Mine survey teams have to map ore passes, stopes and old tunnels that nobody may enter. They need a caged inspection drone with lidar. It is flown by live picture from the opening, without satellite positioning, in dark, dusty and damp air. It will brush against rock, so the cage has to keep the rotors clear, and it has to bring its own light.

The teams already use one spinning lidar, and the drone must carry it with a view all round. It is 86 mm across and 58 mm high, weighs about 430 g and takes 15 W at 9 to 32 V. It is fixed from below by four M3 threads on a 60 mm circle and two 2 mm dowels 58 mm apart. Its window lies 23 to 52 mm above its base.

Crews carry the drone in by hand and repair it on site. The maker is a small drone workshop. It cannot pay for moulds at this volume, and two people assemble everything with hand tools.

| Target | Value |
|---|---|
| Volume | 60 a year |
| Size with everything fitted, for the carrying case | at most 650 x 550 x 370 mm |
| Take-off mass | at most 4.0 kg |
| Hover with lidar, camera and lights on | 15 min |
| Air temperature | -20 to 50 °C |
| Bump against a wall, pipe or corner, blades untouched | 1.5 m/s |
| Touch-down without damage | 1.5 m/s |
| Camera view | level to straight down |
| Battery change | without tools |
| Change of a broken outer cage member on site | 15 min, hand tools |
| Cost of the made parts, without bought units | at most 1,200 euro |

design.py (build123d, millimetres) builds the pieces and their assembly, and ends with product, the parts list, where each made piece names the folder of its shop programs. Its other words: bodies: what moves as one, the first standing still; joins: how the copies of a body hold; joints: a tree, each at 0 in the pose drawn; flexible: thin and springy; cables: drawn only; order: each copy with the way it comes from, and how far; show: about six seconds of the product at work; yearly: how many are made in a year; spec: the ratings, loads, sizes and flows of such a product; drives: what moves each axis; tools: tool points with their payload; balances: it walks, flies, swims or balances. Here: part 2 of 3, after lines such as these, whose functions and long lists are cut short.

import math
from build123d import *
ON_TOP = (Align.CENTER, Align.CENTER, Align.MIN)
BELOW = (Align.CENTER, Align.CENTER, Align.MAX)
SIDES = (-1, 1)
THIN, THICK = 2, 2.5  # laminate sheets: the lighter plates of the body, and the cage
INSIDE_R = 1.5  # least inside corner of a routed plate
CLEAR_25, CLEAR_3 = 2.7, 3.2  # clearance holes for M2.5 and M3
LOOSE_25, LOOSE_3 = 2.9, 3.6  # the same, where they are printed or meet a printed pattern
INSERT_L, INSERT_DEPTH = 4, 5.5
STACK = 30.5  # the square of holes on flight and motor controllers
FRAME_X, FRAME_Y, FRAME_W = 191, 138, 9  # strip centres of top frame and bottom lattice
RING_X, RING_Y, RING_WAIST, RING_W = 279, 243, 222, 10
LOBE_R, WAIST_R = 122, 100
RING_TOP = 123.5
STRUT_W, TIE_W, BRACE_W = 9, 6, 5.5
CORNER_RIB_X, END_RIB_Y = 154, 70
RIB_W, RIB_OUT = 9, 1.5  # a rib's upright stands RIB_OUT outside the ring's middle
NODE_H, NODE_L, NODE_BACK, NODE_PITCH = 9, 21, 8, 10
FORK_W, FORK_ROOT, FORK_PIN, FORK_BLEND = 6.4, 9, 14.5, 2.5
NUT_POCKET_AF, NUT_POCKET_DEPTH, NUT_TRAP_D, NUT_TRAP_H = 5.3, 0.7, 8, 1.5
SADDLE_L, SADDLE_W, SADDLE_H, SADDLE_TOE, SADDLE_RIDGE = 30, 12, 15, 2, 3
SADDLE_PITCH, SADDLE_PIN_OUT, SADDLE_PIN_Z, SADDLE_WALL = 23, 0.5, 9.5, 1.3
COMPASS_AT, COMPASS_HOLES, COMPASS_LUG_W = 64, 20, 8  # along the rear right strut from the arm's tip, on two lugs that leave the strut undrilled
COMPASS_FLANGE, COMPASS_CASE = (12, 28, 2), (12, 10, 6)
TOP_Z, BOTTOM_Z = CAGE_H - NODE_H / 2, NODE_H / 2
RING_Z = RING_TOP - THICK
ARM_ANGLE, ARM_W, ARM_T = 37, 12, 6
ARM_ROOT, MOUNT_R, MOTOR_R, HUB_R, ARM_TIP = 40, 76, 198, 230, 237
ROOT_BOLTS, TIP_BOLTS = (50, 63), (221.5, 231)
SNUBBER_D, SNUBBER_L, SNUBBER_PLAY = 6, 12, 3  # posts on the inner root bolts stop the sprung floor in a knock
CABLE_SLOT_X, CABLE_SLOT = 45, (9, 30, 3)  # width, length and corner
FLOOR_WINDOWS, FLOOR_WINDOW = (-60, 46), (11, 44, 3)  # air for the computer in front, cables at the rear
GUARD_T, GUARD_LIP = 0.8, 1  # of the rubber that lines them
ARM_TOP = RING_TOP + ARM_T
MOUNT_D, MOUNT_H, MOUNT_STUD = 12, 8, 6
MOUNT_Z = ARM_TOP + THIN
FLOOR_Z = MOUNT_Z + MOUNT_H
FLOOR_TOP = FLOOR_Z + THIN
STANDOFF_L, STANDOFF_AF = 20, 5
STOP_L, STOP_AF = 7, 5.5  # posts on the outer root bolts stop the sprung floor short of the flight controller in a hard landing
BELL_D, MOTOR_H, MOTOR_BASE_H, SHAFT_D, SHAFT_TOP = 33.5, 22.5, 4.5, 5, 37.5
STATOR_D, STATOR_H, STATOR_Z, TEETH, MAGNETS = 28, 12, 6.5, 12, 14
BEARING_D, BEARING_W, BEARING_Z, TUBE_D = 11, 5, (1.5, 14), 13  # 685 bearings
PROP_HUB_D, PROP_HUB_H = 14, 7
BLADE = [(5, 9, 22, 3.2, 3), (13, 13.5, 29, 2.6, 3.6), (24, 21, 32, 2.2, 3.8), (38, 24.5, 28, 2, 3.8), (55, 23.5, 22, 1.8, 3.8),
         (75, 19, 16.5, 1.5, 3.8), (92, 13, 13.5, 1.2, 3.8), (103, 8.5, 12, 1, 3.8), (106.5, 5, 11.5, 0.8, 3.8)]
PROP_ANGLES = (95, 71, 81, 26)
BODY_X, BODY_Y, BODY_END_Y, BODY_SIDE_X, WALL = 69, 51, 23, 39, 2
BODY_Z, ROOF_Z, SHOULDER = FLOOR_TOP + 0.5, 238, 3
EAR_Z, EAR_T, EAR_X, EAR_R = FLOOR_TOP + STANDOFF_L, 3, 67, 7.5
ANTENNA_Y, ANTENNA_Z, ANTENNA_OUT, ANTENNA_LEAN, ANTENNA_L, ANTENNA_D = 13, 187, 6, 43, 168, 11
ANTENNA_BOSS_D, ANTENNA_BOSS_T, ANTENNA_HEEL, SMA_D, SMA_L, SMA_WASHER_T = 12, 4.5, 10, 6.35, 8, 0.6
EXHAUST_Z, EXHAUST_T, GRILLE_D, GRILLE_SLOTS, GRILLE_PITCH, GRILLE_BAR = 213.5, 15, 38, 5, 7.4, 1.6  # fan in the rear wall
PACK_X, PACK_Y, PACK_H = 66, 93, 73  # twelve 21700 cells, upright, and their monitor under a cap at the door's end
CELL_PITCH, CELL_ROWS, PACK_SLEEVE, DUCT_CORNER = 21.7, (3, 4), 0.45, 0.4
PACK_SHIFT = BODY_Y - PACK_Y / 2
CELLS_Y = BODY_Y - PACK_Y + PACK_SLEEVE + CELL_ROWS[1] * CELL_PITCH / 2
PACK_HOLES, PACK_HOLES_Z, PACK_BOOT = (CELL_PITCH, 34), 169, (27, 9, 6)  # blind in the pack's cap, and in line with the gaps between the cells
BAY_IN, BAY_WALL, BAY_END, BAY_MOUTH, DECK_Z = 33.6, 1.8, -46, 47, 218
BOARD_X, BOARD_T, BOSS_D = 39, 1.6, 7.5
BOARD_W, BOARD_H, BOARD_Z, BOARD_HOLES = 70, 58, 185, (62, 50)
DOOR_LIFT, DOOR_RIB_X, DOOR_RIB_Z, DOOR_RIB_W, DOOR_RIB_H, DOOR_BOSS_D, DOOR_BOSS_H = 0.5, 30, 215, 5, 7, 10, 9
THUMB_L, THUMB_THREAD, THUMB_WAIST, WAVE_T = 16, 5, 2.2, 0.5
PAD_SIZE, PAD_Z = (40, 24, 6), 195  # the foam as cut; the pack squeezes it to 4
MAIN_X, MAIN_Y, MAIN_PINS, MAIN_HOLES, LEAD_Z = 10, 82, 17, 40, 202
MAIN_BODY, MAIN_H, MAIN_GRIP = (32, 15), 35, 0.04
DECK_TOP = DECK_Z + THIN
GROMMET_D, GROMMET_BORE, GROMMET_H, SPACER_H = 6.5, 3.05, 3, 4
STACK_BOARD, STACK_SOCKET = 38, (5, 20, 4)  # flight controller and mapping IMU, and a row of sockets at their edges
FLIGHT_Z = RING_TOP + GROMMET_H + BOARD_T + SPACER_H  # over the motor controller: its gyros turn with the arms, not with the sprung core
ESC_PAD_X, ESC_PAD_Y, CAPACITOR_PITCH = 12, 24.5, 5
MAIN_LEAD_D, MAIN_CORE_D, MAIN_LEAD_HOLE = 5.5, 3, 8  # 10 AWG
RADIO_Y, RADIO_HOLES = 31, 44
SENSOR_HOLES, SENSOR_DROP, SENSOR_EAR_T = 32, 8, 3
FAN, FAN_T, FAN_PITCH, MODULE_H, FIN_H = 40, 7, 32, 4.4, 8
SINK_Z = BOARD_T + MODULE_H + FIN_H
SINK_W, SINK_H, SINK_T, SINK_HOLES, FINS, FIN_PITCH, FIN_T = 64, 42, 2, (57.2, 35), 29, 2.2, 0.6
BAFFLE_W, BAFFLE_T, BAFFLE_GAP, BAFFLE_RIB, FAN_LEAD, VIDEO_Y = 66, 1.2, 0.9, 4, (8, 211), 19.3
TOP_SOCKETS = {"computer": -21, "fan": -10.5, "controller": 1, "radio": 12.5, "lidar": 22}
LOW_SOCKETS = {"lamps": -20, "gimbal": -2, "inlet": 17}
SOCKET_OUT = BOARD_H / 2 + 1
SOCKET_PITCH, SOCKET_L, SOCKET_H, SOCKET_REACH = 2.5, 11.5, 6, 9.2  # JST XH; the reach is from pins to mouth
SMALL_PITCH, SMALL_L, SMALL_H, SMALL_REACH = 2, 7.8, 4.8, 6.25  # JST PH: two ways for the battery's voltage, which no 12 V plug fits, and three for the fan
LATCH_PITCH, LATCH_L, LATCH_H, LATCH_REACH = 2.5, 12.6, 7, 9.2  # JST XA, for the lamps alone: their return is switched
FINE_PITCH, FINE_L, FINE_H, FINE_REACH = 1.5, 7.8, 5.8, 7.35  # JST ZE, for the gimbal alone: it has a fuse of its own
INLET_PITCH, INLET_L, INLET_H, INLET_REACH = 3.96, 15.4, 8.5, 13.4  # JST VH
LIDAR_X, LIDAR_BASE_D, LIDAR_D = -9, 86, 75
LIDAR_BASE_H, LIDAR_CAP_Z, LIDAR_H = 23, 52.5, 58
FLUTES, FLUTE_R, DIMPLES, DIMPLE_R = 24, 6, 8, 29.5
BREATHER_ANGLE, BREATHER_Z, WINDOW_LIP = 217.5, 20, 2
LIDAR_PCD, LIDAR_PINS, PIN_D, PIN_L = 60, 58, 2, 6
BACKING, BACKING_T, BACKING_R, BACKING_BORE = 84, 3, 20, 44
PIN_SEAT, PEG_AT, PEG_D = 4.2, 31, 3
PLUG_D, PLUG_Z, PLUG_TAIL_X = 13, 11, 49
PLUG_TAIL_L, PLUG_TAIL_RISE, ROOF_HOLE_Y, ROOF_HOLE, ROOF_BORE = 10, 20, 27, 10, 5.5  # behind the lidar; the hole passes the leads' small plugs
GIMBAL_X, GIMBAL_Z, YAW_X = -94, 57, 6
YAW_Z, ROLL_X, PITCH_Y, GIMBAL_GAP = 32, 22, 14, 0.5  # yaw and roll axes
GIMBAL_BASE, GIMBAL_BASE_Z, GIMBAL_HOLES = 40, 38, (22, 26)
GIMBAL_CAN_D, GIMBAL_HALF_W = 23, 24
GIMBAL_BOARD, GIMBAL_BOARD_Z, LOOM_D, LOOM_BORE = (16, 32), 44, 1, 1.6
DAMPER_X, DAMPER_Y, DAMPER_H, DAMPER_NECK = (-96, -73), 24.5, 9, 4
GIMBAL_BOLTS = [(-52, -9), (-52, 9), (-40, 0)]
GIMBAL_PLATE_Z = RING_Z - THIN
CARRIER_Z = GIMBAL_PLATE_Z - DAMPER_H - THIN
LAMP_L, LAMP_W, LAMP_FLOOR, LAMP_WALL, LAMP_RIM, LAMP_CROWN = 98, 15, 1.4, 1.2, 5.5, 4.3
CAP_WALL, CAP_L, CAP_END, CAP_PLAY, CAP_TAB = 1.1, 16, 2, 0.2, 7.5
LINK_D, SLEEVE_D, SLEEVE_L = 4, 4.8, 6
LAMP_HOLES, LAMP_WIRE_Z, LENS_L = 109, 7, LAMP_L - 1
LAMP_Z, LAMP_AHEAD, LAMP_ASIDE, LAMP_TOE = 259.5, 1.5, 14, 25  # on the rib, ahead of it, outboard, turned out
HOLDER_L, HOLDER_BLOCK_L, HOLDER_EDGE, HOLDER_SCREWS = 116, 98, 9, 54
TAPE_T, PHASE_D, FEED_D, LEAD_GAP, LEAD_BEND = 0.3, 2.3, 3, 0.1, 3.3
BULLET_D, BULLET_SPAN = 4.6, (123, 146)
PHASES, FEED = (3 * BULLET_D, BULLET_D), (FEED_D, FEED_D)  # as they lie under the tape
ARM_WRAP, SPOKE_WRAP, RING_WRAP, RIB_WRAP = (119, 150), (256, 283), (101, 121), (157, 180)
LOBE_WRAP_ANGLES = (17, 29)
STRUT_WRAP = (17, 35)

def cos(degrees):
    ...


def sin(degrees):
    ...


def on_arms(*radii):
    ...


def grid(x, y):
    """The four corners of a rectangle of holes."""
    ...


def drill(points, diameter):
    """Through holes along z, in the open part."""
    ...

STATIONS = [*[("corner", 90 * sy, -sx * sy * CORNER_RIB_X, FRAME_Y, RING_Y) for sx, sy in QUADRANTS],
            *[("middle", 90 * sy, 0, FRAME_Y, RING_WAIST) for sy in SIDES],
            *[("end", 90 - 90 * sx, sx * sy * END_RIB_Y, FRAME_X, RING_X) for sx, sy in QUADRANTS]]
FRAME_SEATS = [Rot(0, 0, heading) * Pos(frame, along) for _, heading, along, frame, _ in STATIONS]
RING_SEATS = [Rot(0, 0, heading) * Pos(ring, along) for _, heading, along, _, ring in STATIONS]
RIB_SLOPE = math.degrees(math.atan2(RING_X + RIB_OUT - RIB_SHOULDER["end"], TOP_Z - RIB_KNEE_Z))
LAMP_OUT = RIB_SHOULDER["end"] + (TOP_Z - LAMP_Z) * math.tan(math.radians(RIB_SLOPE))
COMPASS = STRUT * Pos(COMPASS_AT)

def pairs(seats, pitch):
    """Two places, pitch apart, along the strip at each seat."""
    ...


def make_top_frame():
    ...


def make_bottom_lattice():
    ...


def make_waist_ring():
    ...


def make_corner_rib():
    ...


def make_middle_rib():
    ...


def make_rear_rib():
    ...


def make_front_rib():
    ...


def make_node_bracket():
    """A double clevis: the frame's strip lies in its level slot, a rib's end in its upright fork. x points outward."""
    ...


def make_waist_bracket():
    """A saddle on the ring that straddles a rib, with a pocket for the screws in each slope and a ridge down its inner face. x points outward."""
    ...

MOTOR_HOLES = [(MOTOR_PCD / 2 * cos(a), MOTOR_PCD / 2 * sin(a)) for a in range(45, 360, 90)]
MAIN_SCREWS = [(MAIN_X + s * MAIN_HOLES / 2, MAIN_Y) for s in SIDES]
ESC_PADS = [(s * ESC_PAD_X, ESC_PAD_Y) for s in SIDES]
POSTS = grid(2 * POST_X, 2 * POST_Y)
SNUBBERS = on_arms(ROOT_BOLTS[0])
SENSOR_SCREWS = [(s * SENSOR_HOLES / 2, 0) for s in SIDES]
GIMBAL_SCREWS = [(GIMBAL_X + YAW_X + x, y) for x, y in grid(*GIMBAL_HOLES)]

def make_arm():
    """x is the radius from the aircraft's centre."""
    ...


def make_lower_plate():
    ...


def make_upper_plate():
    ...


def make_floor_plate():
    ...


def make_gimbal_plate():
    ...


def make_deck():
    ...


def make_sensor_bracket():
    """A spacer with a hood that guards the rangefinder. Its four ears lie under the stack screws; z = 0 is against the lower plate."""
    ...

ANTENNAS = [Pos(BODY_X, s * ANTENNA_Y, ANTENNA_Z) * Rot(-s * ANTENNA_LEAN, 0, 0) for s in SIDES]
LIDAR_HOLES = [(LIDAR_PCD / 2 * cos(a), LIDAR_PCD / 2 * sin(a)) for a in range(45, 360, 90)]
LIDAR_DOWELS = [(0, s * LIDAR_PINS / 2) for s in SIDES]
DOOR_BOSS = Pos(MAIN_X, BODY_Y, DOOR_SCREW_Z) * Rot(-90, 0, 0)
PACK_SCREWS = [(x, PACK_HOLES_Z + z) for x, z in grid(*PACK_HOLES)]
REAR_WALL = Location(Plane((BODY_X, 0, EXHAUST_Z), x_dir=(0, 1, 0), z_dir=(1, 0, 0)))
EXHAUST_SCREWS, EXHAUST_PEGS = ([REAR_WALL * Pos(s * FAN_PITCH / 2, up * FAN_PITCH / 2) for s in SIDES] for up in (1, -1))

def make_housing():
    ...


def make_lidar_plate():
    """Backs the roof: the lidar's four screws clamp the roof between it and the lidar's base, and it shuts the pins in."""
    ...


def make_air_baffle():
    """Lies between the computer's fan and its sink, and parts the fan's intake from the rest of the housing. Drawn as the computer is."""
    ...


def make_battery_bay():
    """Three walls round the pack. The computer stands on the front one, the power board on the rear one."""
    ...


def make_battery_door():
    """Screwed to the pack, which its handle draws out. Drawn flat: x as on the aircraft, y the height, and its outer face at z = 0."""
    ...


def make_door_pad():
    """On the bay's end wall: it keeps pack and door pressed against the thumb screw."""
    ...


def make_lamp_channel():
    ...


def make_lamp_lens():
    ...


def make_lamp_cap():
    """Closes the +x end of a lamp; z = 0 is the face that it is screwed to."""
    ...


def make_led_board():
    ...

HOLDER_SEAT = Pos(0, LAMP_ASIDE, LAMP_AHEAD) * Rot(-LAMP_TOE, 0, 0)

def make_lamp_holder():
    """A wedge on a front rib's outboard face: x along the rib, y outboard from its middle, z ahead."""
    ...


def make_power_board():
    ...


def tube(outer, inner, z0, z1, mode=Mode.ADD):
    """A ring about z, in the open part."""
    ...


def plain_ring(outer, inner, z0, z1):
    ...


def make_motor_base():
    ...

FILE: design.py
def make_motor_stator():
    with BuildPart() as core:
        with BuildSketch(Plane.XY.offset(STATOR_Z)):
            Circle(STATOR_D / 2)
            Circle(STATOR_D / 2 - 0.9, mode=Mode.SUBTRACT)
            with PolarLocations(STATOR_D / 2, TEETH, 180 / TEETH):
                Rectangle(4, 1.6, mode=Mode.SUBTRACT)
            with PolarLocations(STATOR_D / 2 - 0.5, TEETH):
                Rectangle(7, 2, align=(Align.MAX, Align.CENTER))
            Circle(TUBE_D / 2 + 1.5)
            Circle(TUBE_D / 2, mode=Mode.SUBTRACT)
        extrude(amount=STATOR_H)
    return core.part


def make_motor_winding():
    with BuildPart() as coil:
        with BuildSketch(Plane.YZ.offset(TUBE_D / 2 + 2)):
            with Locations((0, STATOR_Z + STATOR_H / 2)):
                RectangleRounded(4.3, STATOR_H + 3, 2)
                Rectangle(2, STATOR_H, mode=Mode.SUBTRACT)
        extrude(amount=4.3)
    with BuildPart() as winding:
        with PolarLocations(0, TEETH):
            add(coil.part)
        tube(TUBE_D + 10, TUBE_D + 3, STATOR_Z + STATOR_H + 0.2, STATOR_Z + STATOR_H + 1)
    return winding.part


def make_motor_bell():
    """Bell, magnets and shaft, with the collar that retains the shaft under the lower bearing."""
    crown = MOTOR_H - 0.5
    with BuildPart() as bell:
        tube(BELL_D, 0, MOTOR_BASE_H + 0.5, crown)
        chamfer(bell.edges().sort_by(Axis.Z)[-1], 1)
        tube(BELL_D - 1.8, 0, 0, crown - 1.5, Mode.SUBTRACT)
        with BuildSketch(Plane.XY.offset(crown)) as windows:
            Circle(BELL_D / 2 - 2.2)
            Circle(PROP_HUB_D / 2, mode=Mode.SUBTRACT)
            with PolarLocations(PROP_HUB_D / 2, 5):
                Rectangle(BELL_D, 2, rotation=55, align=(Align.CENTER, Align.CENTER), mode=Mode.SUBTRACT)
            add([f for f in windows.faces() if f.area > 20], mode=Mode.REPLACE)
        extrude(amount=-1.5, mode=Mode.SUBTRACT)
        with BuildSketch(Plane.XY.offset(STATOR_Z)):
            with PolarLocations(STATOR_D / 2 + 0.3, MAGNETS):
                Rectangle(1.8, 5.2, align=(Align.MIN, Align.CENTER))
        extrude(amount=STATOR_H)
        tube(PROP_HUB_D - 1, 0, crown, MOTOR_H)
        tube(6.9, 0, BEARING_Z[1] + BEARING_W, crown)
        tube(SHAFT_D, 0, 0, SHAFT_TOP)
        chamfer(bell.edges().sort_by(Axis.Z)[-1], 0.5)
        tube(6.9, 0, -1, BEARING_Z[0])
    return bell.part


def make_motor_outer_ring():
    return plain_ring(BEARING_D, 7.1, 0, BEARING_W)


def make_motor_inner_ring():
    return plain_ring(6.9, SHAFT_D, 0, BEARING_W)


def propeller(hand):
    """Three blades; hand is 1 for anticlockwise from above, -1 for clockwise."""
    with BuildPart() as blade:
        for radius, chord, angle, thick, height in BLADE:
            with BuildSketch(Plane.YZ.offset(radius) * Pos(0, height) * Rot(0, 0, hand * angle)):
                with BuildLine():
                    nose, tail = (hand * chord / 2, 0), (-hand * chord / 2, 0)
                    Spline(nose, (hand * chord / 5, thick), tail)
                    Spline(tail, (hand * chord / 5, -thick / 8), nose)
                make_face()
        loft()
    with BuildPart() as prop:
        Cylinder(PROP_HUB_D / 2, PROP_HUB_H, align=ON_TOP)
        with PolarLocations(0, 3):
            add(blade.part)
        drill([(0, 0)], SHAFT_D + 0.05)
    return prop.part


def make_clockwise_propeller():
    return propeller(-1)


def make_anticlockwise_propeller():
    return propeller(1)


# ---------------------------------------------------------------- bought: lidar

def make_lidar_base():
    with BuildPart() as base:
        with BuildSketch(Plane.XZ):
            Polygon((0, 0), (LIDAR_BASE_D / 2, 0), (LIDAR_BASE_D / 2, 3), (LIDAR_D / 2 + 0.3, LIDAR_BASE_H), (LIDAR_D / 2 - 3, LIDAR_BASE_H), (LIDAR_D / 2 - 3, 7),
                    (11, 7), (11, 13), (5, 13), (5, LIDAR_CAP_Z - 1), (0, LIDAR_CAP_Z - 1), align=None)
        revolve(axis=Axis.Z)
        fluted = [a for a in range(0, 360, 360 // FLUTES) if 15 < a % 180 < 165]
        drill([((LIDAR_D / 2 + FLUTE_R + 1) * cos(a), (LIDAR_D / 2 + FLUTE_R + 1) * sin(a)) for a in fluted], 2 * FLUTE_R)
        with Locations(Pos(LIDAR_D / 2 - 1, 0, PLUG_Z) * Rot(0, 90, 0)):
            Cylinder(PLUG_D / 2, 6, align=ON_TOP)
            Cylinder(PLUG_D / 2 - 2, 6, align=ON_TOP, mode=Mode.SUBTRACT)
        with Locations(*LIDAR_HOLES):
            Cylinder(1.5, 6, align=ON_TOP, mode=Mode.SUBTRACT)
        with Locations(*LIDAR_DOWELS):
            Cylinder(PIN_D / 2, PIN_SEAT, align=ON_TOP, mode=Mode.SUBTRACT)
        with Locations(Rot(0, 0, BREATHER_ANGLE) * Pos(LIDAR_D / 2, 0, BREATHER_Z) * Rot(0, 90, 0)):
            Cylinder(0.8, 4, align=ON_TOP, mode=Mode.SUBTRACT)
    return base.part


def make_lidar_window():
    with BuildPart() as window:
        tube(LIDAR_D, LIDAR_D - 3, LIDAR_BASE_H, LIDAR_CAP_Z)
        tube(LIDAR_D + 0.6, LIDAR_D - 3, LIDAR_BASE_H, LIDAR_BASE_H + WINDOW_LIP)
    return window.part


def make_lidar_cap():
    with BuildPart() as cap:
        tube(LIDAR_D, 0, LIDAR_CAP_Z, LIDAR_H)
        chamfer(cap.edges().sort_by(Axis.Z)[-1], 0.6)
        with Locations((0, 0, LIDAR_H + 1.9)), PolarLocations(DIMPLE_R, DIMPLES):
            Sphere(2.5, mode=Mode.SUBTRACT)
    return cap.part


def make_lidar_stator():
    return plain_ring(40, 22, 8, 13)


def make_lidar_bearing():
    return plain_ring(19, 10, 0, 5)


def make_lidar_turret():
    """Magnet skirt, deck, lens pair, emitter and detector boards, and the encoder disc on top."""
    with BuildPart() as turret:
        tube(46, 41, 8, 15)
        tube(66, 19.1, 15, 18)
        tube(23, 19.1, 18, 49)
        tube(66, 19.1, 49, 50.5)
        for s in SIDES:
            with Locations(Pos(-11, s * 10, 36) * Rot(0, -90, 0)):
                Cone(7, 11, 16, align=ON_TOP)
            with Locations((4, s * 20, 18)):
                Box(34, 1.6, 31, align=ON_TOP)
    return turret.part


def make_lidar_plug():
    start = LIDAR_X + LIDAR_D / 2 + 5
    with BuildPart() as plug:
        with Locations(Pos(start, 0, PLUG_Z) * Rot(0, 90, 0)):
            Cylinder(PLUG_D / 2 - 2, 5, align=BELOW)
            Cylinder(PLUG_D / 2, 5, align=ON_TOP)
            Cylinder(PLUG_D / 2 - 1, PLUG_TAIL_X + 5 - start, align=ON_TOP)
        chamfer(plug.edges().sort_by(Axis.X)[-1], 1)
        with Locations(Pos(PLUG_TAIL_X, 0, PLUG_Z) * Rot(PLUG_TAIL_RISE - 90, 0, 0)):
            Cylinder(3.5, PLUG_TAIL_L, align=ON_TOP)
    return plug.part


def make_antenna():
    """A tapered whip on an SMA elbow. The origin is on the wall, x along the connector, z along the whip."""
    with BuildPart() as antenna:
        with BuildSketch(Plane.XZ * Pos(ANTENNA_OUT)):
            with BuildLine():
                Polyline((0, ANTENNA_L), (0, -ANTENNA_HEEL), (ANTENNA_D / 2 - 1, -ANTENNA_HEEL), (ANTENNA_D / 2, 1 - ANTENNA_HEEL), (ANTENNA_D / 2, 58))
                Spline((ANTENNA_D / 2, 58), (4.2, 98), (2.6, 138), (2.2, ANTENNA_L - 2.2), tangents=((0, 1), (0, 1)))
                RadiusArc((2.2, ANTENNA_L - 2.2), (0, ANTENNA_L), -2.2)
            make_face()
        revolve(axis=Axis((ANTENNA_OUT, 0, 0), (0, 0, 1)))
        with Locations(Rot(0, 90, 0)):
            Cylinder(4.5, ANTENNA_OUT, align=ON_TOP)
            Cylinder(SMA_D / 2, SMA_L, align=BELOW)
    return antenna.part


def make_antenna_washer():  # its teeth are left out
    return plain_ring(10, SMA_D + 0.15, 0, SMA_WASHER_T)


def make_antenna_nut():
    with BuildPart() as nut:
        with BuildSketch():
            RegularPolygon(4, 6, major_radius=False)
            Circle(SMA_D / 2, mode=Mode.SUBTRACT)
        extrude(amount=2)
    return nut.part


# ---------------------------------------------------------------- bought: gimbal

# Each motor's frame: z = 0 is the mouth of the can that holds its stator, and z points into the can
GIMBAL_MOTORS = [Pos(YAW_X, 0, YAW_Z), Pos(ROLL_X) * Rot(0, 90, 0), Pos(0, PITCH_Y) * Rot(-90, 0, 0)]
# The loom of micro-coaxial leads runs from the gimbal's board through its three shafts to the camera
LOOM = [("frame", (YAW_X, 0, GIMBAL_BOARD_Z)), ("yaw arm", (YAW_X, 0, YAW_Z - 2.5)), ("yaw arm", (ROLL_X, 0, YAW_Z - 2.5)), ("yaw arm", (ROLL_X + 7, 0, YAW_Z - 9.5)),
        ("yaw arm", (ROLL_X + 7, 0, 0)), ("roll yoke", (ROLL_X - 2.5, 0, 0)), ("roll yoke", (ROLL_X - 2.5, 13.5, 0)), ("roll yoke", (9.5, PITCH_Y + 7.2, 0)),
        ("roll yoke", (0, PITCH_Y + 7.2, 0)), ("camera", (0, 6, 0))]


def gimbal_way():
    with BuildPart() as way:
        with BuildLine() as path:
            FilletPolyline(*[point for _, point in LOOM], radius=LEAD_BEND * LOOM_D)
        with BuildSketch(Plane(LOOM[0][1])):
            Circle(LOOM_BORE / 2)
        sweep(path=path.wire())
    return way.part


def motor_can(place):
    """The room for a gimbal motor, with the boss for its stator and bearing, in the open part."""
    with Locations(place):
        Cylinder(9.5, 5.5, align=ON_TOP, mode=Mode.SUBTRACT)
        with Locations((0, 0, 0.5)):
            Cylinder(4.3, 5, align=ON_TOP)
        Cylinder(3.5, 4, align=ON_TOP, mode=Mode.SUBTRACT)
        Cylinder(2, 6, align=ON_TOP, mode=Mode.SUBTRACT)


def motor_shaft(place):
    """The shaft that runs in that bearing, in the open part."""
    with Locations(place * Pos(0, 0, -GIMBAL_GAP)):
        Cylinder(1.47, 5.5, align=ON_TOP)


def make_gimbal_base():
    way = gimbal_way()
    with BuildPart() as base:
        with BuildSketch(Plane.XY.offset(GIMBAL_BASE_Z)):
            with Locations((YAW_X, 0)):
                RectangleRounded(GIMBAL_BASE, GIMBAL_BASE, 3)
        extrude(amount=CARRIER_Z - GIMBAL_Z - GIMBAL_BASE_Z)
        chamfer(base.edges().group_by(Axis.Z)[0], 1.5)
        with Locations(GIMBAL_MOTORS[0]):
            Cylinder(GIMBAL_CAN_D / 2, GIMBAL_BASE_Z - YAW_Z, align=ON_TOP)
        motor_can(GIMBAL_MOTORS[0])
        with Locations(*[(x - GIMBAL_X, y, CARRIER_Z - GIMBAL_Z) for x, y in GIMBAL_SCREWS]):
            Cylinder(1.25, 6, align=BELOW, mode=Mode.SUBTRACT)
        with Locations((YAW_X, 0, GIMBAL_BOARD_Z)):
            Box(GIMBAL_BOARD[0] + 0.4, GIMBAL_BOARD[1] + 0.4, GIMBAL_BASE, align=ON_TOP, mode=Mode.SUBTRACT)
        add(way, mode=Mode.SUBTRACT)
    return base.part


def make_gimbal_board():
    """The three motor drivers and the video encoder."""
    with BuildPart() as board:
        Box(*GIMBAL_BOARD, 1, align=ON_TOP)
        with Locations((0, 0, 1)), GridLocations(0, 8, 1, 4):
            Box(6, 6, 1, align=ON_TOP)
    return board.part


def make_gimbal_yaw_arm():
    top, back, way = YAW_Z - GIMBAL_GAP, ROLL_X + 10, gimbal_way()
    with BuildPart() as arm:
        with BuildSketch(Plane.XZ) as side:
            Polygon((YAW_X, top), (YAW_X, top - 4), (ROLL_X + 3, top - 4), (ROLL_X + 3, 0), (back - 1, 0), (back - 1, top), align=None)
            fillet([v for v in side.vertices() if v.X > back - 2 and v.Y > 1], 12)
            fillet([v for v in side.vertices() if abs(v.X - ROLL_X - 3) < 0.1 and 1 < v.Y < top - 1], 8)
        extrude(amount=10, both=True)
        with Locations((YAW_X, 0, top)):
            Cylinder(GIMBAL_CAN_D / 2, 4, align=BELOW)
        with BuildPart() as can:
            with Locations(GIMBAL_MOTORS[1]):
                Cylinder(GIMBAL_CAN_D / 2, back - ROLL_X, align=ON_TOP)
            fillet(can.edges().sort_by(Axis.X)[-1], 2)
        motor_can(GIMBAL_MOTORS[1])
        motor_shaft(GIMBAL_MOTORS[0])
        add(way, mode=Mode.SUBTRACT)
    return arm.part


def make_gimbal_roll_yoke():
    back, wide, way = ROLL_X - GIMBAL_GAP, GIMBAL_HALF_W - 3, gimbal_way()
    with BuildPart() as yoke:
        with BuildSketch() as plan:
            Rectangle(back, 2 * wide, align=(Align.MIN, Align.CENTER))
            fillet(plan.vertices().group_by(Axis.X)[-1], 8)
            RectangleRounded(2 * (back - 4), 2 * (wide - 5), 6, mode=Mode.SUBTRACT)
        extrude(amount=9.5, both=True)
        with Locations(Pos(back) * Rot(0, 90, 0)):
            Cylinder(GIMBAL_CAN_D / 2, 4, align=BELOW)
        for s in SIDES:
            with BuildPart() as barrel:
                with Locations(Pos(0, s * PITCH_Y) * Rot(-90 * s, 0, 0)):
                    Cylinder(GIMBAL_CAN_D / 2, GIMBAL_HALF_W - PITCH_Y - 1, align=ON_TOP)
                    fillet(barrel.edges().filter_by(GeomType.CIRCLE).sort_by(Axis.Y)[-(s > 0)], 2)
                    Cylinder(7, GIMBAL_HALF_W - PITCH_Y, align=ON_TOP)
        with Locations(Pos(0, -PITCH_Y) * Rot(90, 0, 0)):
            Cylinder(1.5, 5.5, align=ON_TOP, mode=Mode.SUBTRACT)
        motor_can(GIMBAL_MOTORS[2])
        motor_shaft(GIMBAL_MOTORS[1])
        add(way, mode=Mode.SUBTRACT)
    return yoke.part


def make_camera_head():
    way = gimbal_way()
    with BuildPart() as head:
        with BuildSketch(Plane.XZ):
            with Locations((-1, 0)):
                RectangleRounded(28, 26, 7)
        extrude(amount=PITCH_Y - GIMBAL_GAP, both=True)
        fillet([e for y in (0, -1) for e in head.edges().group_by(Axis.Y)[y]], 1.5)
        with Locations(Rot(0, -90, 0)):
            Cylinder(9, 21, align=ON_TOP)
            with Locations((0, 0, 18)):
                Cylinder(7, 3, align=ON_TOP, mode=Mode.SUBTRACT)
        motor_shaft(GIMBAL_MOTORS[2])
        motor_shaft(Pos(0, -PITCH_Y) * Rot(90, 0, 0))
        add(way, mode=Mode.SUBTRACT)
    return head.part


def make_camera_lens():
    return plain_ring(14, 0, 18, 20)


def make_gimbal_stator():
    return plain_ring(14.4, 8.6, 0.8, 4.8)


def make_gimbal_rotor():
    return plain_ring(18, 15, -GIMBAL_GAP, 4.8)


def make_gimbal_bearing():
    return plain_ring(7, 3, 1, 4)


def make_gimbal_damper():
    """z = 0 lies on the carrier; each neck stands in a plate."""
    with BuildPart() as damper:
        with Locations((0, 0, DAMPER_H / 2)):
            Sphere(5.8)
            Box(12, 12, DAMPER_H, mode=Mode.INTERSECT)
        tube(DAMPER_NECK, 0, -THIN, DAMPER_H + THIN)
        tube(7, 0, DAMPER_H + THIN, DAMPER_H + THIN + 1.2)
        tube(7, 0, -THIN - 1.2, -THIN)
        drill([(0, 0)], 1.8)
    return damper.part


# ---------------------------------------------------------------- bought: electronics

def make_motor_controller():
    with BuildPart() as board:
        with BuildSketch():
            with Locations((0, 4)):
                RectangleRounded(46, 52, 2)
        extrude(amount=BOARD_T)
        drill(ESC_PADS, MAIN_CORE_D + 0.4)  # plated: the main leads' bare ends pass up through them, and are soldered from above
        drill(grid(STACK, STACK), CLEAR_3)
        drill([(s * CAPACITOR_PITCH / 2, ESC_PAD_Y) for s in SIDES], 0.9)
        with Locations((0, 0, BOARD_T)), GridLocations(6.5, 6.5, 6, 3):
            Box(5, 5, 1, align=ON_TOP)
        with Locations((0, -19, BOARD_T)):
            Box(11, 4.5, 3, align=ON_TOP)
    return board.part


def make_capacitor():
    with BuildPart() as can:
        Cylinder(6.25, 25, align=BELOW)
        fillet(can.edges().sort_by(Axis.Z)[0], 1)
        with Locations(*[(s * CAPACITOR_PITCH / 2, 0) for s in SIDES]):
            Cylinder(0.4, THICK + GROMMET_H + BOARD_T + 0.5, align=ON_TOP)
    return can.part

def stack_board(chip, headings):
    """A square board with a chip in its middle and a row of sockets on each of these sides."""
    with BuildPart() as board:
        with BuildSketch():
            RectangleRounded(STACK_BOARD, STACK_BOARD, 3)
        extrude(amount=BOARD_T)
        drill(grid(STACK, STACK), CLEAR_3)
        with Locations((0, 0, BOARD_T)):
            Box(chip, chip, 1.5, align=ON_TOP)
            with Locations(*[Rot(0, 0, heading) * Pos((STACK_BOARD - STACK_SOCKET[0]) / 2) for heading in headings]):
                Box(*STACK_SOCKET, align=ON_TOP)
    return board.part


def make_flight_controller():
    return stack_board(14, (0, 90, 180, 270))


def make_mapping_imu():
    """On the deck: it moves with the lidar, and serves the map alone."""
    return stack_board(7, (180,))


def make_compass_board():
    """Potted in a flanged case under the ring, far from the currents of the pack and the main leads. Its lead leaves toward -x."""
    with BuildPart() as compass:
        with BuildSketch():
            RectangleRounded(*COMPASS_FLANGE[:2], 3)
        extrude(amount=-COMPASS_FLANGE[2])
        Box(*COMPASS_CASE, align=BELOW)
        drill([(0, s * COMPASS_HOLES / 2) for s in SIDES], LOOSE_25)
    return compass.part


def make_computer():
    """Carrier board, processor module, storage and sockets."""
    with BuildPart() as board:
        with BuildSketch():
            RectangleRounded(BOARD_W, BOARD_H, 2)
        extrude(amount=BOARD_T)
        drill(grid(*BOARD_HOLES), CLEAR_25)
        with Locations((0, 0, BOARD_T)):
            Box(66, 42, MODULE_H, align=ON_TOP)
            with Locations(*[(0, s * (BOARD_H / 2 - 3)) for s in SIDES]):
                Box(50, 6, MODULE_H, align=ON_TOP)
        Box(42, 22, 2.5, align=BELOW)
        with Locations(*[(x, y, BOARD_T) for x, y in grid(*SINK_HOLES)]):
            Cylinder(1.25, MODULE_H, align=ON_TOP, mode=Mode.SUBTRACT)
    return board.part


def make_heat_sink():
    with BuildPart() as sink:
        with Locations((0, 0, BOARD_T + MODULE_H)):
            Box(SINK_W, SINK_H, SINK_T, align=ON_TOP)
            with GridLocations(FIN_PITCH, 0, FINS, 1):
                Box(FIN_T, SINK_H, FIN_H, align=ON_TOP)
        with Locations(*[(x, y, SINK_Z) for x, y in grid(FAN_PITCH, FAN_PITCH)]):
            Cylinder(3, FIN_H, align=BELOW)
            Cylinder(1.25, 6, align=BELOW, mode=Mode.SUBTRACT)
        with Locations(*[(x, y, SINK_Z) for x, y in grid(*SINK_HOLES)]):
            Box(3 * FIN_PITCH, 8, FIN_H - SINK_T, align=BELOW, mode=Mode.SUBTRACT)
        drill(grid(*SINK_HOLES), CLEAR_25)
    return sink.part


def fan(depth):
    with BuildPart() as frame:
        with BuildSketch():
            RectangleRounded(FAN, FAN, 3)
            Circle(FAN / 2 - 1.2, mode=Mode.SUBTRACT)
            Circle(9)
            with PolarLocations(FAN / 4 + 3.5, 7):
                Rectangle(13, 3, rotation=20)
        extrude(amount=depth)
        drill(grid(FAN_PITCH, FAN_PITCH), CLEAR_25)
    return frame.part


def make_fan():
    return fan(FAN_T)


def make_exhaust_fan():
    return fan(EXHAUST_T)


def make_radio():
    with BuildPart() as radio:
        Box(54, 20, 10, align=ON_TOP)
        with Locations((0, 0, 10)), GridLocations(0, 4, 1, 4):
            Box(54, 2, 2, align=BELOW, mode=Mode.SUBTRACT)
        with Locations(*[(s * RADIO_HOLES / 2, 0) for s in SIDES]):
            Cylinder(1.25, 6, align=ON_TOP, mode=Mode.SUBTRACT)
    return radio.part


def make_rangefinder():
    with BuildPart() as sensor:
        Box(SENSOR_HOLES + 8, 18, BOARD_T, align=BELOW)
        with Locations(*[(x, 0) for x in (-7, 0, 7)]):
            Cylinder(3.2, 7, align=BELOW)
        with Locations((0, 6)):
            Box(7, 5, 5, align=ON_TOP)
        drill([(s * SENSOR_HOLES / 2, 0) for s in SIDES], CLEAR_25)
    return sensor.part


def make_battery():
    """The sleeve is open above and below, so that air rises through the ducts between the cells."""
    across, along = (count * CELL_PITCH for count in CELL_ROWS)
    with BuildSketch() as ducts:
        with Locations((0, CELLS_Y - PACK_SHIFT)):
            RectangleRounded(across, along, CELL_PITCH / 2)
            with GridLocations(CELL_PITCH, CELL_PITCH, *CELL_ROWS):
                Circle(CELL_PITCH / 2 + DUCT_CORNER, mode=Mode.SUBTRACT)
    with BuildPart() as pack:
        with BuildSketch():
            RectangleRounded(PACK_X, PACK_Y, 4)
        extrude(amount=PACK_H)
        chamfer(pack.faces().sort_by(Axis.Y)[0].edges().filter_by(Axis.X), 1)
        extrude(ducts.sketch, PACK_H, mode=Mode.SUBTRACT)
        with Locations(*[Pos(x, PACK_Y / 2, z - FLOOR_TOP) * Rot(-90, 0, 0) for x, z in PACK_SCREWS]):
            Cylinder(1.5, 5, align=BELOW, mode=Mode.SUBTRACT)
        with BuildSketch(Plane.XZ.offset(-PACK_Y / 2)):  # the boot that grips its leads
            with Locations((MAIN_X, LEAD_Z - FLOOR_TOP)):
                SlotOverall(*PACK_BOOT[:2])
        extrude(amount=-PACK_BOOT[2])
    return pack.part


def make_battery_socket():  # AS150U with a flange
    with BuildPart() as socket:
        with BuildSketch():
            RectangleRounded(MAIN_HOLES + 8, MAIN_BODY[1] + 2, 3)
        extrude(amount=THICK)
        with BuildSketch(Plane.XY.offset(-6)):
            RectangleRounded(*MAIN_BODY, INSIDE_R)
        extrude(amount=19)
        with Locations((0, 0, 4)):
            Box(MAIN_BODY[0] - 2, MAIN_BODY[1] - 2, 10, align=ON_TOP, mode=Mode.SUBTRACT)
        with Locations(*[(s * MAIN_PINS / 2, 0, -6) for s in SIDES]):
            Cylinder(3.5, 4, align=BELOW)
        drill([(s * MAIN_HOLES / 2, 0) for s in SIDES], CLEAR_25)
    return socket.part


def make_battery_plug():  # AS150U
    with BuildPart() as plug:
        with Locations((0, 0, 4)):
            Box(MAIN_BODY[0] - 2, MAIN_BODY[1] - 2 + MAIN_GRIP, 9, align=ON_TOP)
        with BuildSketch(Plane.XY.offset(13)):
            RectangleRounded(*MAIN_BODY, INSIDE_R)
        extrude(amount=MAIN_H - 13)
    return plug.part


def board_socket(width, length=SOCKET_L, height=SOCKET_H):
    """A side-entry socket with its keyed plug in it; the leads leave along +y, at y = 0."""
    with BuildPart() as socket:
        Box(width, length, height, align=(Align.CENTER, Align.MAX, Align.MIN))
        with Locations((0, 0, height)):
            Box(width - 3.5, 5, 1, align=(Align.CENTER, Align.MAX, Align.MAX), mode=Mode.SUBTRACT)
    return socket.part


def make_two_way_socket():
    return board_socket(SOCKET_PITCH + 5)


def make_three_way_socket():
    return board_socket(2 * SOCKET_PITCH + 5)


def make_small_socket():
    return board_socket(SMALL_PITCH + 3.9, SMALL_L, SMALL_H)


def make_small_three_way_socket():
    return board_socket(2 * SMALL_PITCH + 3.9, SMALL_L, SMALL_H)


def make_latching_socket():
    return board_socket(LATCH_PITCH + 5, LATCH_L, LATCH_H)


def make_fine_socket():
    return board_socket(FINE_PITCH + 4.5, FINE_L, FINE_H)


def make_inlet_socket():
    return board_socket(INLET_PITCH + 4, INLET_L, INLET_H)


def make_stack_grommet():
    return plain_ring(GROMMET_D, GROMMET_BORE, 0, GROMMET_H)


def make_stack_spacer():
    return plain_ring(GROMMET_D, GROMMET_BORE, 0, SPACER_H)


def cable_grommet(bore, hole, panel):
    """z = 0 is the panel's underside."""
    with BuildPart() as grommet:
        tube(hole + 2 * GUARD_LIP, bore, -1.2, panel + 1.2)
        tube(2 * hole, hole, 0, panel, Mode.SUBTRACT)
    return grommet.part


def make_roof_grommet():
    return cable_grommet(ROOF_BORE, ROOF_HOLE, WALL)


def make_lead_grommet():
    return cable_grommet(MAIN_LEAD_D, MAIN_LEAD_HOLE, THICK)


def edge_guard(window, panel):
    """A rubber channel round the edge of a window; z = 0 is the panel's underside."""
    width, length, corner = window
    with BuildPart() as guard:
        with BuildSketch(Plane.XY.offset(-GUARD_T)):
            RectangleRounded(width + 2 * GUARD_LIP, length + 2 * GUARD_LIP, corner + GUARD_LIP)
            RectangleRounded(width - 2 * GUARD_T, length - 2 * GUARD_T, corner - GUARD_T, mode=Mode.SUBTRACT)
        extrude(amount=panel + 2 * GUARD_T)
        with BuildSketch():
            Rectangle(2 * width, 2 * length)
            RectangleRounded(*window, mode=Mode.SUBTRACT)
        extrude(amount=panel, mode=Mode.SUBTRACT)
    return guard.part


def make_lower_edge_guard():
    return edge_guard(CABLE_SLOT, THICK)


def make_upper_edge_guard():
    return edge_guard(CABLE_SLOT, THIN)


def make_floor_edge_guard():
    return edge_guard(FLOOR_WINDOW, THIN)


def make_motor_plug():  # three sleeved bullet pairs side by side, drawn as one body
    with BuildPart() as plug:
        with BuildSketch(Plane.YZ.offset(BULLET_SPAN[0])):
            SlotOverall(*PHASES, align=(Align.CENTER, Align.MAX))
        extrude(amount=BULLET_SPAN[1] - BULLET_SPAN[0])
    return plug.part


def make_rubber_mount():
    with BuildPart() as mount:
        with BuildSketch(Plane.XZ):
            with BuildLine():
                r = MOUNT_D / 2
                Polyline((r, 2), (r, 0), (1.5, 0), (1.5, 4.5), (0, 4.5), (0, MOUNT_H + MOUNT_STUD), (1.5, MOUNT_H + MOUNT_STUD), (1.5, MOUNT_H), (r, MOUNT_H), (r, MOUNT_H - 2))
                ThreePointArc((r, MOUNT_H - 2), (r - 1, MOUNT_H / 2), (r, 2))
            make_face()
        revolve(axis=Axis.Z)
    return mount.part


def hexagon_standoff(flats, length):
    with BuildPart() as standoff:
        with BuildSketch():
            RegularPolygon(flats / 2, 6, major_radius=False)
            Circle(1.5, mode=Mode.SUBTRACT)
        extrude(amount=length)
    return standoff.part


def make_standoff():
    return hexagon_standoff(STANDOFF_AF, STANDOFF_L)


def make_stop_post():
    return hexagon_standoff(STOP_AF, STOP_L)


def make_snubber_post():
    with BuildPart() as post:
        tube(SNUBBER_D, 3, 0, SNUBBER_L)
    return post.part


# ---------------------------------------------------------------- bought: tape and fasteners

def make_link_sleeve():
    return plain_ring(SLEEVE_D, LINK_D, 0, SLEEVE_L)


def wrap_section(width, height, *layers):
    """Tape round a strip and the layers of leads (width, diameter) under it; the strip's underside is at y = 0."""
    half = [(max(width, layers[0][0]) / 2, 0), (width / 2, height)]
    for across, diameter in layers:
        half.insert(0, (across / 2, half[0][1] - diameter - 2 * LEAD_GAP))
    with BuildSketch() as bundle:
        Polygon(*half, *[(-x, y) for x, y in reversed(half)], align=None)
    with BuildSketch() as tape:
        offset(bundle.sketch, TAPE_T)
        add(bundle.sketch, mode=Mode.SUBTRACT)
    return tape.sketch


def wrap(span, *bundle):
    """A straight wrap along x."""
    section = wrap_section(*bundle)
    with BuildPart() as tape:
        with BuildSketch(Plane.YZ.offset(span[0])):
            add(section)
        extrude(amount=span[1] - span[0])
    return tape.part


def make_arm_tape():  # on the two arms that carry phase leads alone
    return wrap(ARM_WRAP, ARM_W, ARM_T, PHASES)


def make_feed_tape():
    return wrap(ARM_WRAP, ARM_W, ARM_T, PHASES, FEED)


def make_spoke_tape():
    return wrap(SPOKE_WRAP, TIE_W, THICK, FEED)


def make_strut_tape():
    return wrap(STRUT_WRAP, STRUT_W, THICK, FEED)


def make_ring_tape():
    return wrap(RING_WRAP, RING_W, THICK, FEED)


def make_rib_tape():
    return wrap(RIB_WRAP, RIB_W, THICK, FEED)


def make_lobe_tape():
    section = wrap_section(RING_W, THICK, FEED)
    with BuildPart() as tape:
        with BuildSketch(Plane.XZ):
            with Locations((LOBE_R, 0)):
                add(section)
        revolve(axis=Axis.Z, revolution_arc=LOBE_WRAP_ANGLES[1] - LOBE_WRAP_ANGLES[0])
    return tape.part


def shank(d, length):
    with BuildPart() as rod:
        Cylinder(d / 2, length, align=BELOW)
        chamfer(rod.edges().sort_by(Axis.Z)[0], 0.12 * d)
    return rod.part


def make_pan_screw(length):
    """ISO 7045 M2.5"""
    rod = shank(2.5, length)
    with BuildPart() as screw:
        Cylinder(2.5, 2.1, align=ON_TOP)
        fillet(screw.edges().sort_by(Axis.Z)[-1], 1.1)
        with Locations((0, 0, 2.1)), PolarLocations(0, 2, angular_range=180):
            Box(2.6, 0.6, 1.2, align=BELOW, mode=Mode.SUBTRACT)
        add(rod)
    return screw.part


def make_button_screw(length):
    """ISO 7380 M3"""
    rod = shank(3, length)
    with BuildPart() as screw:
        with BuildSketch(Plane.XZ):
            with BuildLine():
                Polyline((1.3, 1.65), (0, 1.65), (0, 0), (2.85, 0), (2.85, 0.25))
                RadiusArc((2.85, 0.25), (1.3, 1.65), -3)
            make_face()
        revolve(axis=Axis.Z)
        with BuildSketch(Plane.XY.offset(1.65)):
            RegularPolygon(1, 6, major_radius=False)
        extrude(amount=-1.1, mode=Mode.SUBTRACT)
        add(rod)
    return screw.part


def make_node_screw():
    """ISO 10642 M2.5 x 14"""
    rod = shank(2.5, 14)
    with BuildPart() as screw:
        Cone(1.25, 2.8, 1.55, align=BELOW)
        add(rod)
        with BuildSketch():
            RegularPolygon(0.75, 6, major_radius=False)
        extrude(amount=-1, mode=Mode.SUBTRACT)
    return screw.part


def make_thumb_screw():
    """Captive: only its tip is threaded, and its waist runs free in the door's insert."""
    rod = shank(3, THUMB_L)
    with BuildPart() as screw:
        Cylinder(3.5, 4, align=ON_TOP)
        tube(12, 0, 4, 7)
        add(rod)
        tube(4, THUMB_WAIST, THUMB_THREAD - THUMB_L, -WAVE_T, Mode.SUBTRACT)
    return screw.part


def make_wave_washer():
    return plain_ring(7, 3.2, 0, WAVE_T)


def make_exhaust_screw():
    """Pan-head tapping screw 3.5 x 9.5"""
    with BuildPart() as screw:
        Cylinder(3.3, 2.9, align=ON_TOP)
        fillet(screw.edges().sort_by(Axis.Z)[-1], 1.3)
        with Locations((0, 0, 2.9)), PolarLocations(0, 2, angular_range=180):
            Box(3.6, 0.8, 1.6, align=BELOW, mode=Mode.SUBTRACT)
        Cylinder(1.75, 6.7, align=BELOW)
        with Locations((0, 0, -6.7)):
            Cone(0.35, 1.75, 2.8, align=BELOW)
    return screw.part


def make_lock_nut(d):
    """ISO 7040, and the trade's M2.5 of the same kind"""
    flats, hexagon, height = {2.5: (5, 2.2, 3.5), 3: (5.5, 2.4, 4), 5: (8, 4.7, 6.2)}[d]
    with BuildPart() as nut:
        with BuildSketch():
            RegularPolygon(flats / 2, 6, major_radius=False)
        extrude(amount=hexagon)
        with Locations((0, 0, hexagon)):
            Cone(0.47 * flats, 0.4 * flats, height - hexagon, align=ON_TOP)
        drill([(0, 0)], d)
    return nut.part


def make_insert(d):
    return plain_ring(d + 1, d, -INSERT_L, 0)


def make_propeller_washer():
    return plain_ring(10, 5.3, 0, 1)


def make_lidar_pin():
    with BuildPart() as pin:
        Cylinder(PIN_D / 2, PIN_L, align=ON_TOP)
        chamfer(pin.edges().filter_by(GeomType.CIRCLE), 0.2)
    return pin.part


# ---------------------------------------------------------------- places

FLIP = Rot(180, 0, 0)
NODES = [Pos(0, 0, TOP_Z) * seat for seat in FRAME_SEATS] + [Pos(0, 0, BOTTOM_Z) * seat * FLIP for seat in FRAME_SEATS]
SADDLES = [Pos(0, 0, RING_TOP) * seat for seat in RING_SEATS]
RIBS = [Rot(0, 0, heading) * Pos(0, along + THICK / 2) * Rot(90, 0, 0) for _, heading, along, _, _ in STATIONS]
# Cross screws: z = 0 is the middle of the fork, and the head lies toward +z
CROSS = [place * Rot(90, 0, 0) for place in [node * Pos(FORK_PIN) for node in NODES] + [saddle * Pos(SADDLE_PIN_OUT, 0, SADDLE_PIN_Z) for saddle in SADDLES]]
ARMS = [Pos(0, 0, RING_TOP) * Rot(0, 0, math.degrees(math.atan2(y, x))) for x, y in on_arms(MOTOR_R)]
MOTORS = [arm * Pos(MOTOR_R, 0, ARM_T) for arm in ARMS]
PROPS = [Pos(x, y, ARM_TOP + MOTOR_H) * Rot(0, 0, angle) for (x, y), angle in zip(on_arms(MOTOR_R), PROP_ANGLES)]
LIDAR = Pos(LIDAR_X, 0, ROOF_Z)
GIMBAL = Pos(GIMBAL_X, 0, GIMBAL_Z)
COMPUTER = Location(Plane((-BOARD_X, 0, BOARD_Z), x_dir=(0, -1, 0), z_dir=(-1, 0, 0)))
POWER = Location(Plane((BOARD_X, 0, BOARD_Z), x_dir=(0, 1, 0), z_dir=(1, 0, 0)))
DOOR = Pos(0, BODY_Y + WALL) * Rot(90, 0, 0)
HOLDERS = [Location(Plane((-LAMP_OUT, s * END_RIB_Y, LAMP_Z), x_dir=(s * sin(RIB_SLOPE), 0, s * cos(RIB_SLOPE)), z_dir=(-cos(RIB_SLOPE), 0, sin(RIB_SLOPE)))) for s in SIDES]
LAMPS = [holder * HOLDER_SEAT for holder in HOLDERS] + [Pos(-FRAME_X, 0, TOP_Z + THICK / 2) * Rot(0, 0, 90)]
LAMP_ENDS = [lamp * Rot(0, 0, turn) for lamp in LAMPS for turn in (0, 180)]
HOLDER_BOSSES = [holder * Pos(s * HOLDER_SCREWS / 2, THICK / 2) * Rot(90, 0, 0) for holder in HOLDERS for s in SIDES]
BOARD_BOSSES = [board * Pos(x, y) for board in (COMPUTER, POWER) for x, y in grid(*BOARD_HOLES)]
SENSOR_BOSSES = [Pos(x, y, RING_Z - SENSOR_DROP) * FLIP for x, y in SENSOR_SCREWS]
POST_ENDS = [Pos(x, y, FLOOR_TOP) * FLIP for x, y in POSTS] + [Pos(x, y, DECK_Z) for x, y in POSTS]
THUMB = DOOR_BOSS * Pos(0, 0, WALL + DOOR_BOSS_H)
LINK_ENDS = [LAMP_ENDS[k] * Pos(LAMP_L / 2 + CAP_END, 0, LAMP_WIRE_Z) * Rot(0, 90, 0) for k in (1, 2, 4, 5)]
STACKS = [Pos(x, y, z) for z in (RING_TOP, DECK_TOP) for x, y in grid(STACK, STACK)]
SOCKETS = {**{name: POWER * Pos(x, SOCKET_OUT, BOARD_T) for name, x in TOP_SOCKETS.items()},
           **{name: POWER * Pos(x, -SOCKET_OUT, BOARD_T) * Rot(0, 0, 180) for name, x in LOW_SOCKETS.items()}}


def at(points, z, turn=Rot()):
    return [Pos(x, y, z) * turn for x, y in points]


def lift(places, z, turn=Rot()):
    return [place * Pos(0, 0, z) * turn for place in places]


if __name__ == "__main__":
    corner_rib, middle_rib, front_rib, rear_rib = make_corner_rib(), make_middle_rib(), make_front_rib(), make_rear_rib()
    node, saddle, arm = make_node_bracket(), make_waist_bracket(), make_arm()
    motor_base, stator, winding, bell = make_motor_base(), make_motor_stator(), make_motor_winding(), make_motor_bell()
    outer_ring, inner_ring = make_motor_outer_ring(), make_motor_inner_ring()
    clockwise, anticlockwise, washer = make_clockwise_propeller(), make_anticlockwise_propeller(), make_propeller_washer()
    holder, channel, lens, cap, led_board = make_lamp_holder(), make_lamp_channel(), make_lamp_lens(), make_lamp_cap(), make_led_board()
    gimbal_stator, gimbal_rotor, gimbal_bearing, damper = make_gimbal_stator(), make_gimbal_rotor(), make_gimbal_bearing(), make_gimbal_damper()
    mount, standoff, grommet, arm_tape = make_rubber_mount(), make_standoff(), make_stack_grommet(), make_arm_tape()
    antenna, antenna_nut, lidar_bearing, lidar_pin = make_antenna(), make_antenna_nut(), make_lidar_bearing(), make_lidar_pin()
    pan = {length: make_pan_screw(length) for length in (6, 10, 12, 20)}
    button = {length: make_button_screw(length) for length in (6, 10, 12, 14, 16, 20)}
    nut = {d: make_lock_nut(d) for d in (2.5, 3, 5)}
    insert = {d: make_insert(d) for d in (2.5, 3)}
    node_screw, motor_plug, lead_grommet, floor_guard = make_node_screw(), make_motor_plug(), make_lead_grommet(), make_floor_edge_guard()
    snubber, stop_post, spacer, exhaust_screw = make_snubber_post(), make_stop_post(), make_stack_spacer(), make_exhaust_screw()
    small_socket, antenna_washer, sleeve, feed_tape = make_small_socket(), make_antenna_washer(), make_link_sleeve(), make_feed_tape()
    assembly = Compound(children=[
        Pos(0, 0, RING_Z) * make_lower_plate(),  # Lower plate-1
        Pos(0, 0, ARM_TOP) * make_upper_plate(),  # Upper plate-1
        Pos(CABLE_SLOT_X, 0, RING_Z) * make_lower_edge_guard(),  # Lower edge guard-1
        Pos(CABLE_SLOT_X, 0, ARM_TOP) * make_upper_edge_guard(),  # Upper edge guard-1
        *[place * lead_grommet for place in at(ESC_PADS, RING_Z)],  # Lead grommet
        *[place * arm for place in ARMS],  # Arm
        *[place * motor_plug for place in ARMS],  # Motor plug
        *[place * button[16] for place in at(on_arms(*ROOT_BOLTS), RING_Z, FLIP)],  # Root bolt
        *[place * stop_post for place in at(on_arms(ROOT_BOLTS[1]), MOUNT_Z)],  # Stop post
        *[place * snubber for place in at(SNUBBERS, MOUNT_Z)],  # Snubber post
        Pos(0, 0, RING_Z) * make_waist_ring(),  # Waist ring-1
        *[place * button[14] for place in at(on_arms(*TIP_BOLTS), ARM_TOP)],  # Tip bolt
        *[place * nut[3] for place in at(on_arms(*TIP_BOLTS), RING_Z, FLIP)],  # Tip nut
        Pos(0, 0, TOP_Z - THICK / 2) * make_top_frame(),  # Top frame-1
        Pos(0, 0, BOTTOM_Z - THICK / 2) * make_bottom_lattice(),  # Bottom lattice-1
        *[place * corner_rib for place in RIBS[:4]],  # Corner rib
        *[place * middle_rib for place in RIBS[4:6]],  # Middle rib
        *[place * front_rib for place in RIBS[6:8]],  # Front rib
        *[place * rear_rib for place in RIBS[8:]],  # Rear rib
        *[place * node for place in NODES],  # Node bracket
        *[place * saddle for place in SADDLES],  # Waist bracket
        *[place * node_screw for place in lift(pairs(NODES, NODE_PITCH), NODE_H / 2)],  # Node screw
        *[place * nut[2.5] for place in lift(pairs(NODES, NODE_PITCH), NUT_POCKET_DEPTH - NODE_H / 2, FLIP)],  # Node nut
        *[place * pan[12] for place in lift(CROSS, FORK_W / 2)],  # Cross screw
        *[place * nut[2.5] for place in lift(CROSS, -FORK_W / 2, FLIP)],  # Cross nut
        *[place * pan[10] for place in lift(pairs(SADDLES, SADDLE_PITCH), SADDLE_TOE)],  # Ring screw
        *[place * nut[2.5] for place in lift(pairs(SADDLES, SADDLE_PITCH), -THICK, FLIP)],  # Ring nut
        *[place * motor_base for place in MOTORS],  # Motor base
        *[place * stator for place in MOTORS],  # Motor stator
        *[place * winding for place in MOTORS],  # Motor winding
        *[place * bell for place in MOTORS],  # Motor bell
        *[place * Pos(0, 0, z) * outer_ring for place in MOTORS for z in BEARING_Z],  # Motor bearing outer ring
        *[place * Pos(0, 0, z) * inner_ring for place in MOTORS for z in BEARING_Z],  # Motor bearing inner ring
        *[place * Pos(x, y, -ARM_T) * FLIP * button[10] for place in MOTORS for x, y in MOTOR_HOLES],  # Motor screw
        *[place * clockwise for place in PROPS[0::2]],  # Clockwise propeller
        *[place * anticlockwise for place in PROPS[1::2]],  # Anticlockwise propeller
        *[place * washer for place in lift(PROPS, PROP_HUB_H)],  # Propeller washer
        *[place * nut[5] for place in lift(PROPS, PROP_HUB_H + 1)],  # Propeller nut
        *[place * mount for place in at(on_arms(MOUNT_R), MOUNT_Z)],  # Rubber mount
        *[place * button[14] for place in at(on_arms(MOUNT_R), RING_Z, FLIP)],  # Mount bolt
        Pos(0, 0, FLOOR_Z) * make_floor_plate(),  # Floor plate-1
        *[Pos(x, 0, FLOOR_Z) * floor_guard for x in FLOOR_WINDOWS],  # Floor edge guard
        *[place * standoff for place in at(on_arms(MOUNT_R), FLOOR_TOP)],  # Standoff
        Pos(0, 0, 0) * make_housing(),  # Housing-1
        *[place * button[10] for place in at(on_arms(MOUNT_R), EAR_Z + EAR_T)],  # Ear screw
        Pos(0, 0, FLOOR_TOP) * make_battery_bay(),  # Battery bay-1
        Pos(0, 0, DECK_Z) * make_deck(),  # Deck-1
        *[place * insert[3] for place in POST_ENDS],  # Post insert
        *[place * insert[3] for place in (DOOR_BOSS, THUMB)],  # Door insert
        *[place * button[6] for place in lift(POST_ENDS, THIN)],  # Bay screw
        *[place * insert[2.5] for place in BOARD_BOSSES],  # Board insert
        *[place * pan[6] for place in lift(BOARD_BOSSES, BOARD_T)],  # Board screw
        Pos(0, PACK_SHIFT, FLOOR_TOP) * make_battery(),  # Battery-1
        DOOR * make_battery_door(),  # Battery door-1
        Pos(0, BAY_END, PAD_Z) * Rot(-90, 0, 0) * make_door_pad(),  # Door pad-1
        *[DOOR * place * button[6] for place in at(PACK_SCREWS, 0, FLIP)],  # Pack screw
        THUMB * make_wave_washer(),  # Wave washer-1
        THUMB * Pos(0, 0, WAVE_T) * make_thumb_screw(),  # Thumb screw-1
        Pos(MAIN_X, MAIN_Y, RING_TOP) * make_battery_socket(),  # Battery socket-1
        Pos(MAIN_X, MAIN_Y, RING_TOP) * make_battery_plug(),  # Battery plug-1
        *[place * pan[10] for place in at(MAIN_SCREWS, RING_TOP + THICK)],  # Socket screw
        *[place * nut[2.5] for place in at(MAIN_SCREWS, RING_Z, FLIP)],  # Socket nut
        *[place * grommet for place in STACKS],  # Stack grommet
        Pos(0, 0, RING_TOP + GROMMET_H) * make_motor_controller(),  # Motor controller-1
        Pos(0, ESC_PAD_Y, RING_Z) * make_capacitor(),  # Capacitor-1
        *[place * spacer for place in lift(STACKS[:4], GROMMET_H + BOARD_T)],  # Stack spacer
        Pos(0, 0, FLIGHT_Z) * make_flight_controller(),  # Flight controller-1
        Pos(0, 0, DECK_TOP + GROMMET_H) * make_mapping_imu(),  # Mapping IMU-1
        COMPASS * make_compass_board(),  # Compass board-1
        *[place * pan[10] for place in lift(pairs([COMPASS], COMPASS_HOLES), THICK)],  # Compass screw
        *[place * nut[2.5] for place in lift(pairs([COMPASS], COMPASS_HOLES), -COMPASS_FLANGE[2], FLIP)],  # Compass nut
        *[place * button[20] for place in lift(STACKS[:4], -THICK - SENSOR_EAR_T, FLIP)],  # Controller screw
        *[place * button[12] for place in lift(STACKS[4:], -THIN, FLIP)],  # Stack screw
        *[place * nut[3] for z in (FLIGHT_Z, DECK_TOP + GROMMET_H) for place in at(grid(STACK, STACK), z + BOARD_T)],  # Stack nut
        COMPUTER * make_computer(),  # Computer-1
        COMPUTER * make_heat_sink(),  # Heat sink-1
        *[COMPUTER * place * pan[6] for place in at(grid(*SINK_HOLES), BOARD_T + MODULE_H + SINK_T)],  # Sink screw
        COMPUTER * Pos(0, 0, SINK_Z) * make_air_baffle(),  # Air baffle-1
        COMPUTER * Pos(0, 0, SINK_Z + BAFFLE_T) * make_fan(),  # Fan-1
        *[COMPUTER * place * pan[12] for place in at(grid(FAN_PITCH, FAN_PITCH), SINK_Z + BAFFLE_T + FAN_T)],  # Fan screw

        REAR_WALL * Pos(0, 0, -WALL - EXHAUST_T) * make_exhaust_fan(),  # Exhaust fan-1
        *[place * exhaust_screw for place in EXHAUST_SCREWS],  # Exhaust screw
        POWER * make_power_board(),  # Power board-1
        SOCKETS["computer"] * make_two_way_socket(),  # Two-way socket-1
        SOCKETS["fan"] * make_small_three_way_socket(),  # Small three-way socket-1
        *[SOCKETS[name] * small_socket for name in ("radio", "lidar")],  # Small socket
        SOCKETS["controller"] * make_three_way_socket(),  # Three-way socket-1
        SOCKETS["lamps"] * make_latching_socket(),  # Latching socket-1
        SOCKETS["gimbal"] * make_fine_socket(),  # Fine socket-1
        SOCKETS["inlet"] * make_inlet_socket(),  # Inlet socket-1
        Pos(0, RADIO_Y, DECK_TOP) * make_radio(),  # Radio-1
        *[Pos(s * RADIO_HOLES / 2, RADIO_Y, DECK_Z) * FLIP * pan[6] for s in SIDES],  # Radio screw
        *[place * antenna for place in ANTENNAS],  # Antenna
        *[place * Pos(-ANTENNA_BOSS_T) * Rot(0, -90, 0) * antenna_washer for place in ANTENNAS],  # Antenna washer
        *[place * Pos(-ANTENNA_BOSS_T - SMA_WASHER_T) * Rot(0, -90, 0) * antenna_nut for place in ANTENNAS],  # Antenna nut
        Pos(0, 0, RING_Z) * make_sensor_bracket(),  # Sensor bracket-1
        Pos(0, 0, RING_Z - SENSOR_DROP) * make_rangefinder(),  # Rangefinder-1
        *[place * insert[2.5] for place in SENSOR_BOSSES],  # Sensor insert
        *[place * pan[6] for place in lift(SENSOR_BOSSES, BOARD_T)],  # Sensor screw
        LIDAR * Pos(0, 0, -WALL - BACKING_T) * make_lidar_plate(),  # Lidar plate-1
        *[LIDAR * place * lidar_pin for place in at(LIDAR_DOWELS, PIN_SEAT - PIN_L)],  # Lidar pin
        *[LIDAR * place * button[10] for place in at(LIDAR_HOLES, -WALL - BACKING_T, FLIP)],  # Lidar screw
        LIDAR * make_lidar_base(),  # Lidar base-1
        LIDAR * make_lidar_window(),  # Lidar window-1
        LIDAR * make_lidar_cap(),  # Lidar cap-1
        LIDAR * make_lidar_stator(),  # Lidar stator-1
        *[LIDAR * Pos(0, 0, z) * lidar_bearing for z in (15, 44)],  # Lidar bearing
        LIDAR * make_lidar_turret(),  # Lidar turret-1
        Pos(0, 0, ROOF_Z) * make_lidar_plug(),  # Lidar plug-1
        Pos(PLUG_TAIL_X, ROOF_HOLE_Y, ROOF_Z - WALL) * make_roof_grommet(),  # Roof grommet-1
        Pos(0, 0, GIMBAL_PLATE_Z) * make_gimbal_plate(),  # Gimbal plate-1
        *[place * button[10] for place in at(GIMBAL_BOLTS, GIMBAL_PLATE_Z, FLIP)],  # Gimbal bolt
        *[place * nut[3] for place in at(GIMBAL_BOLTS, RING_TOP)],  # Gimbal nut
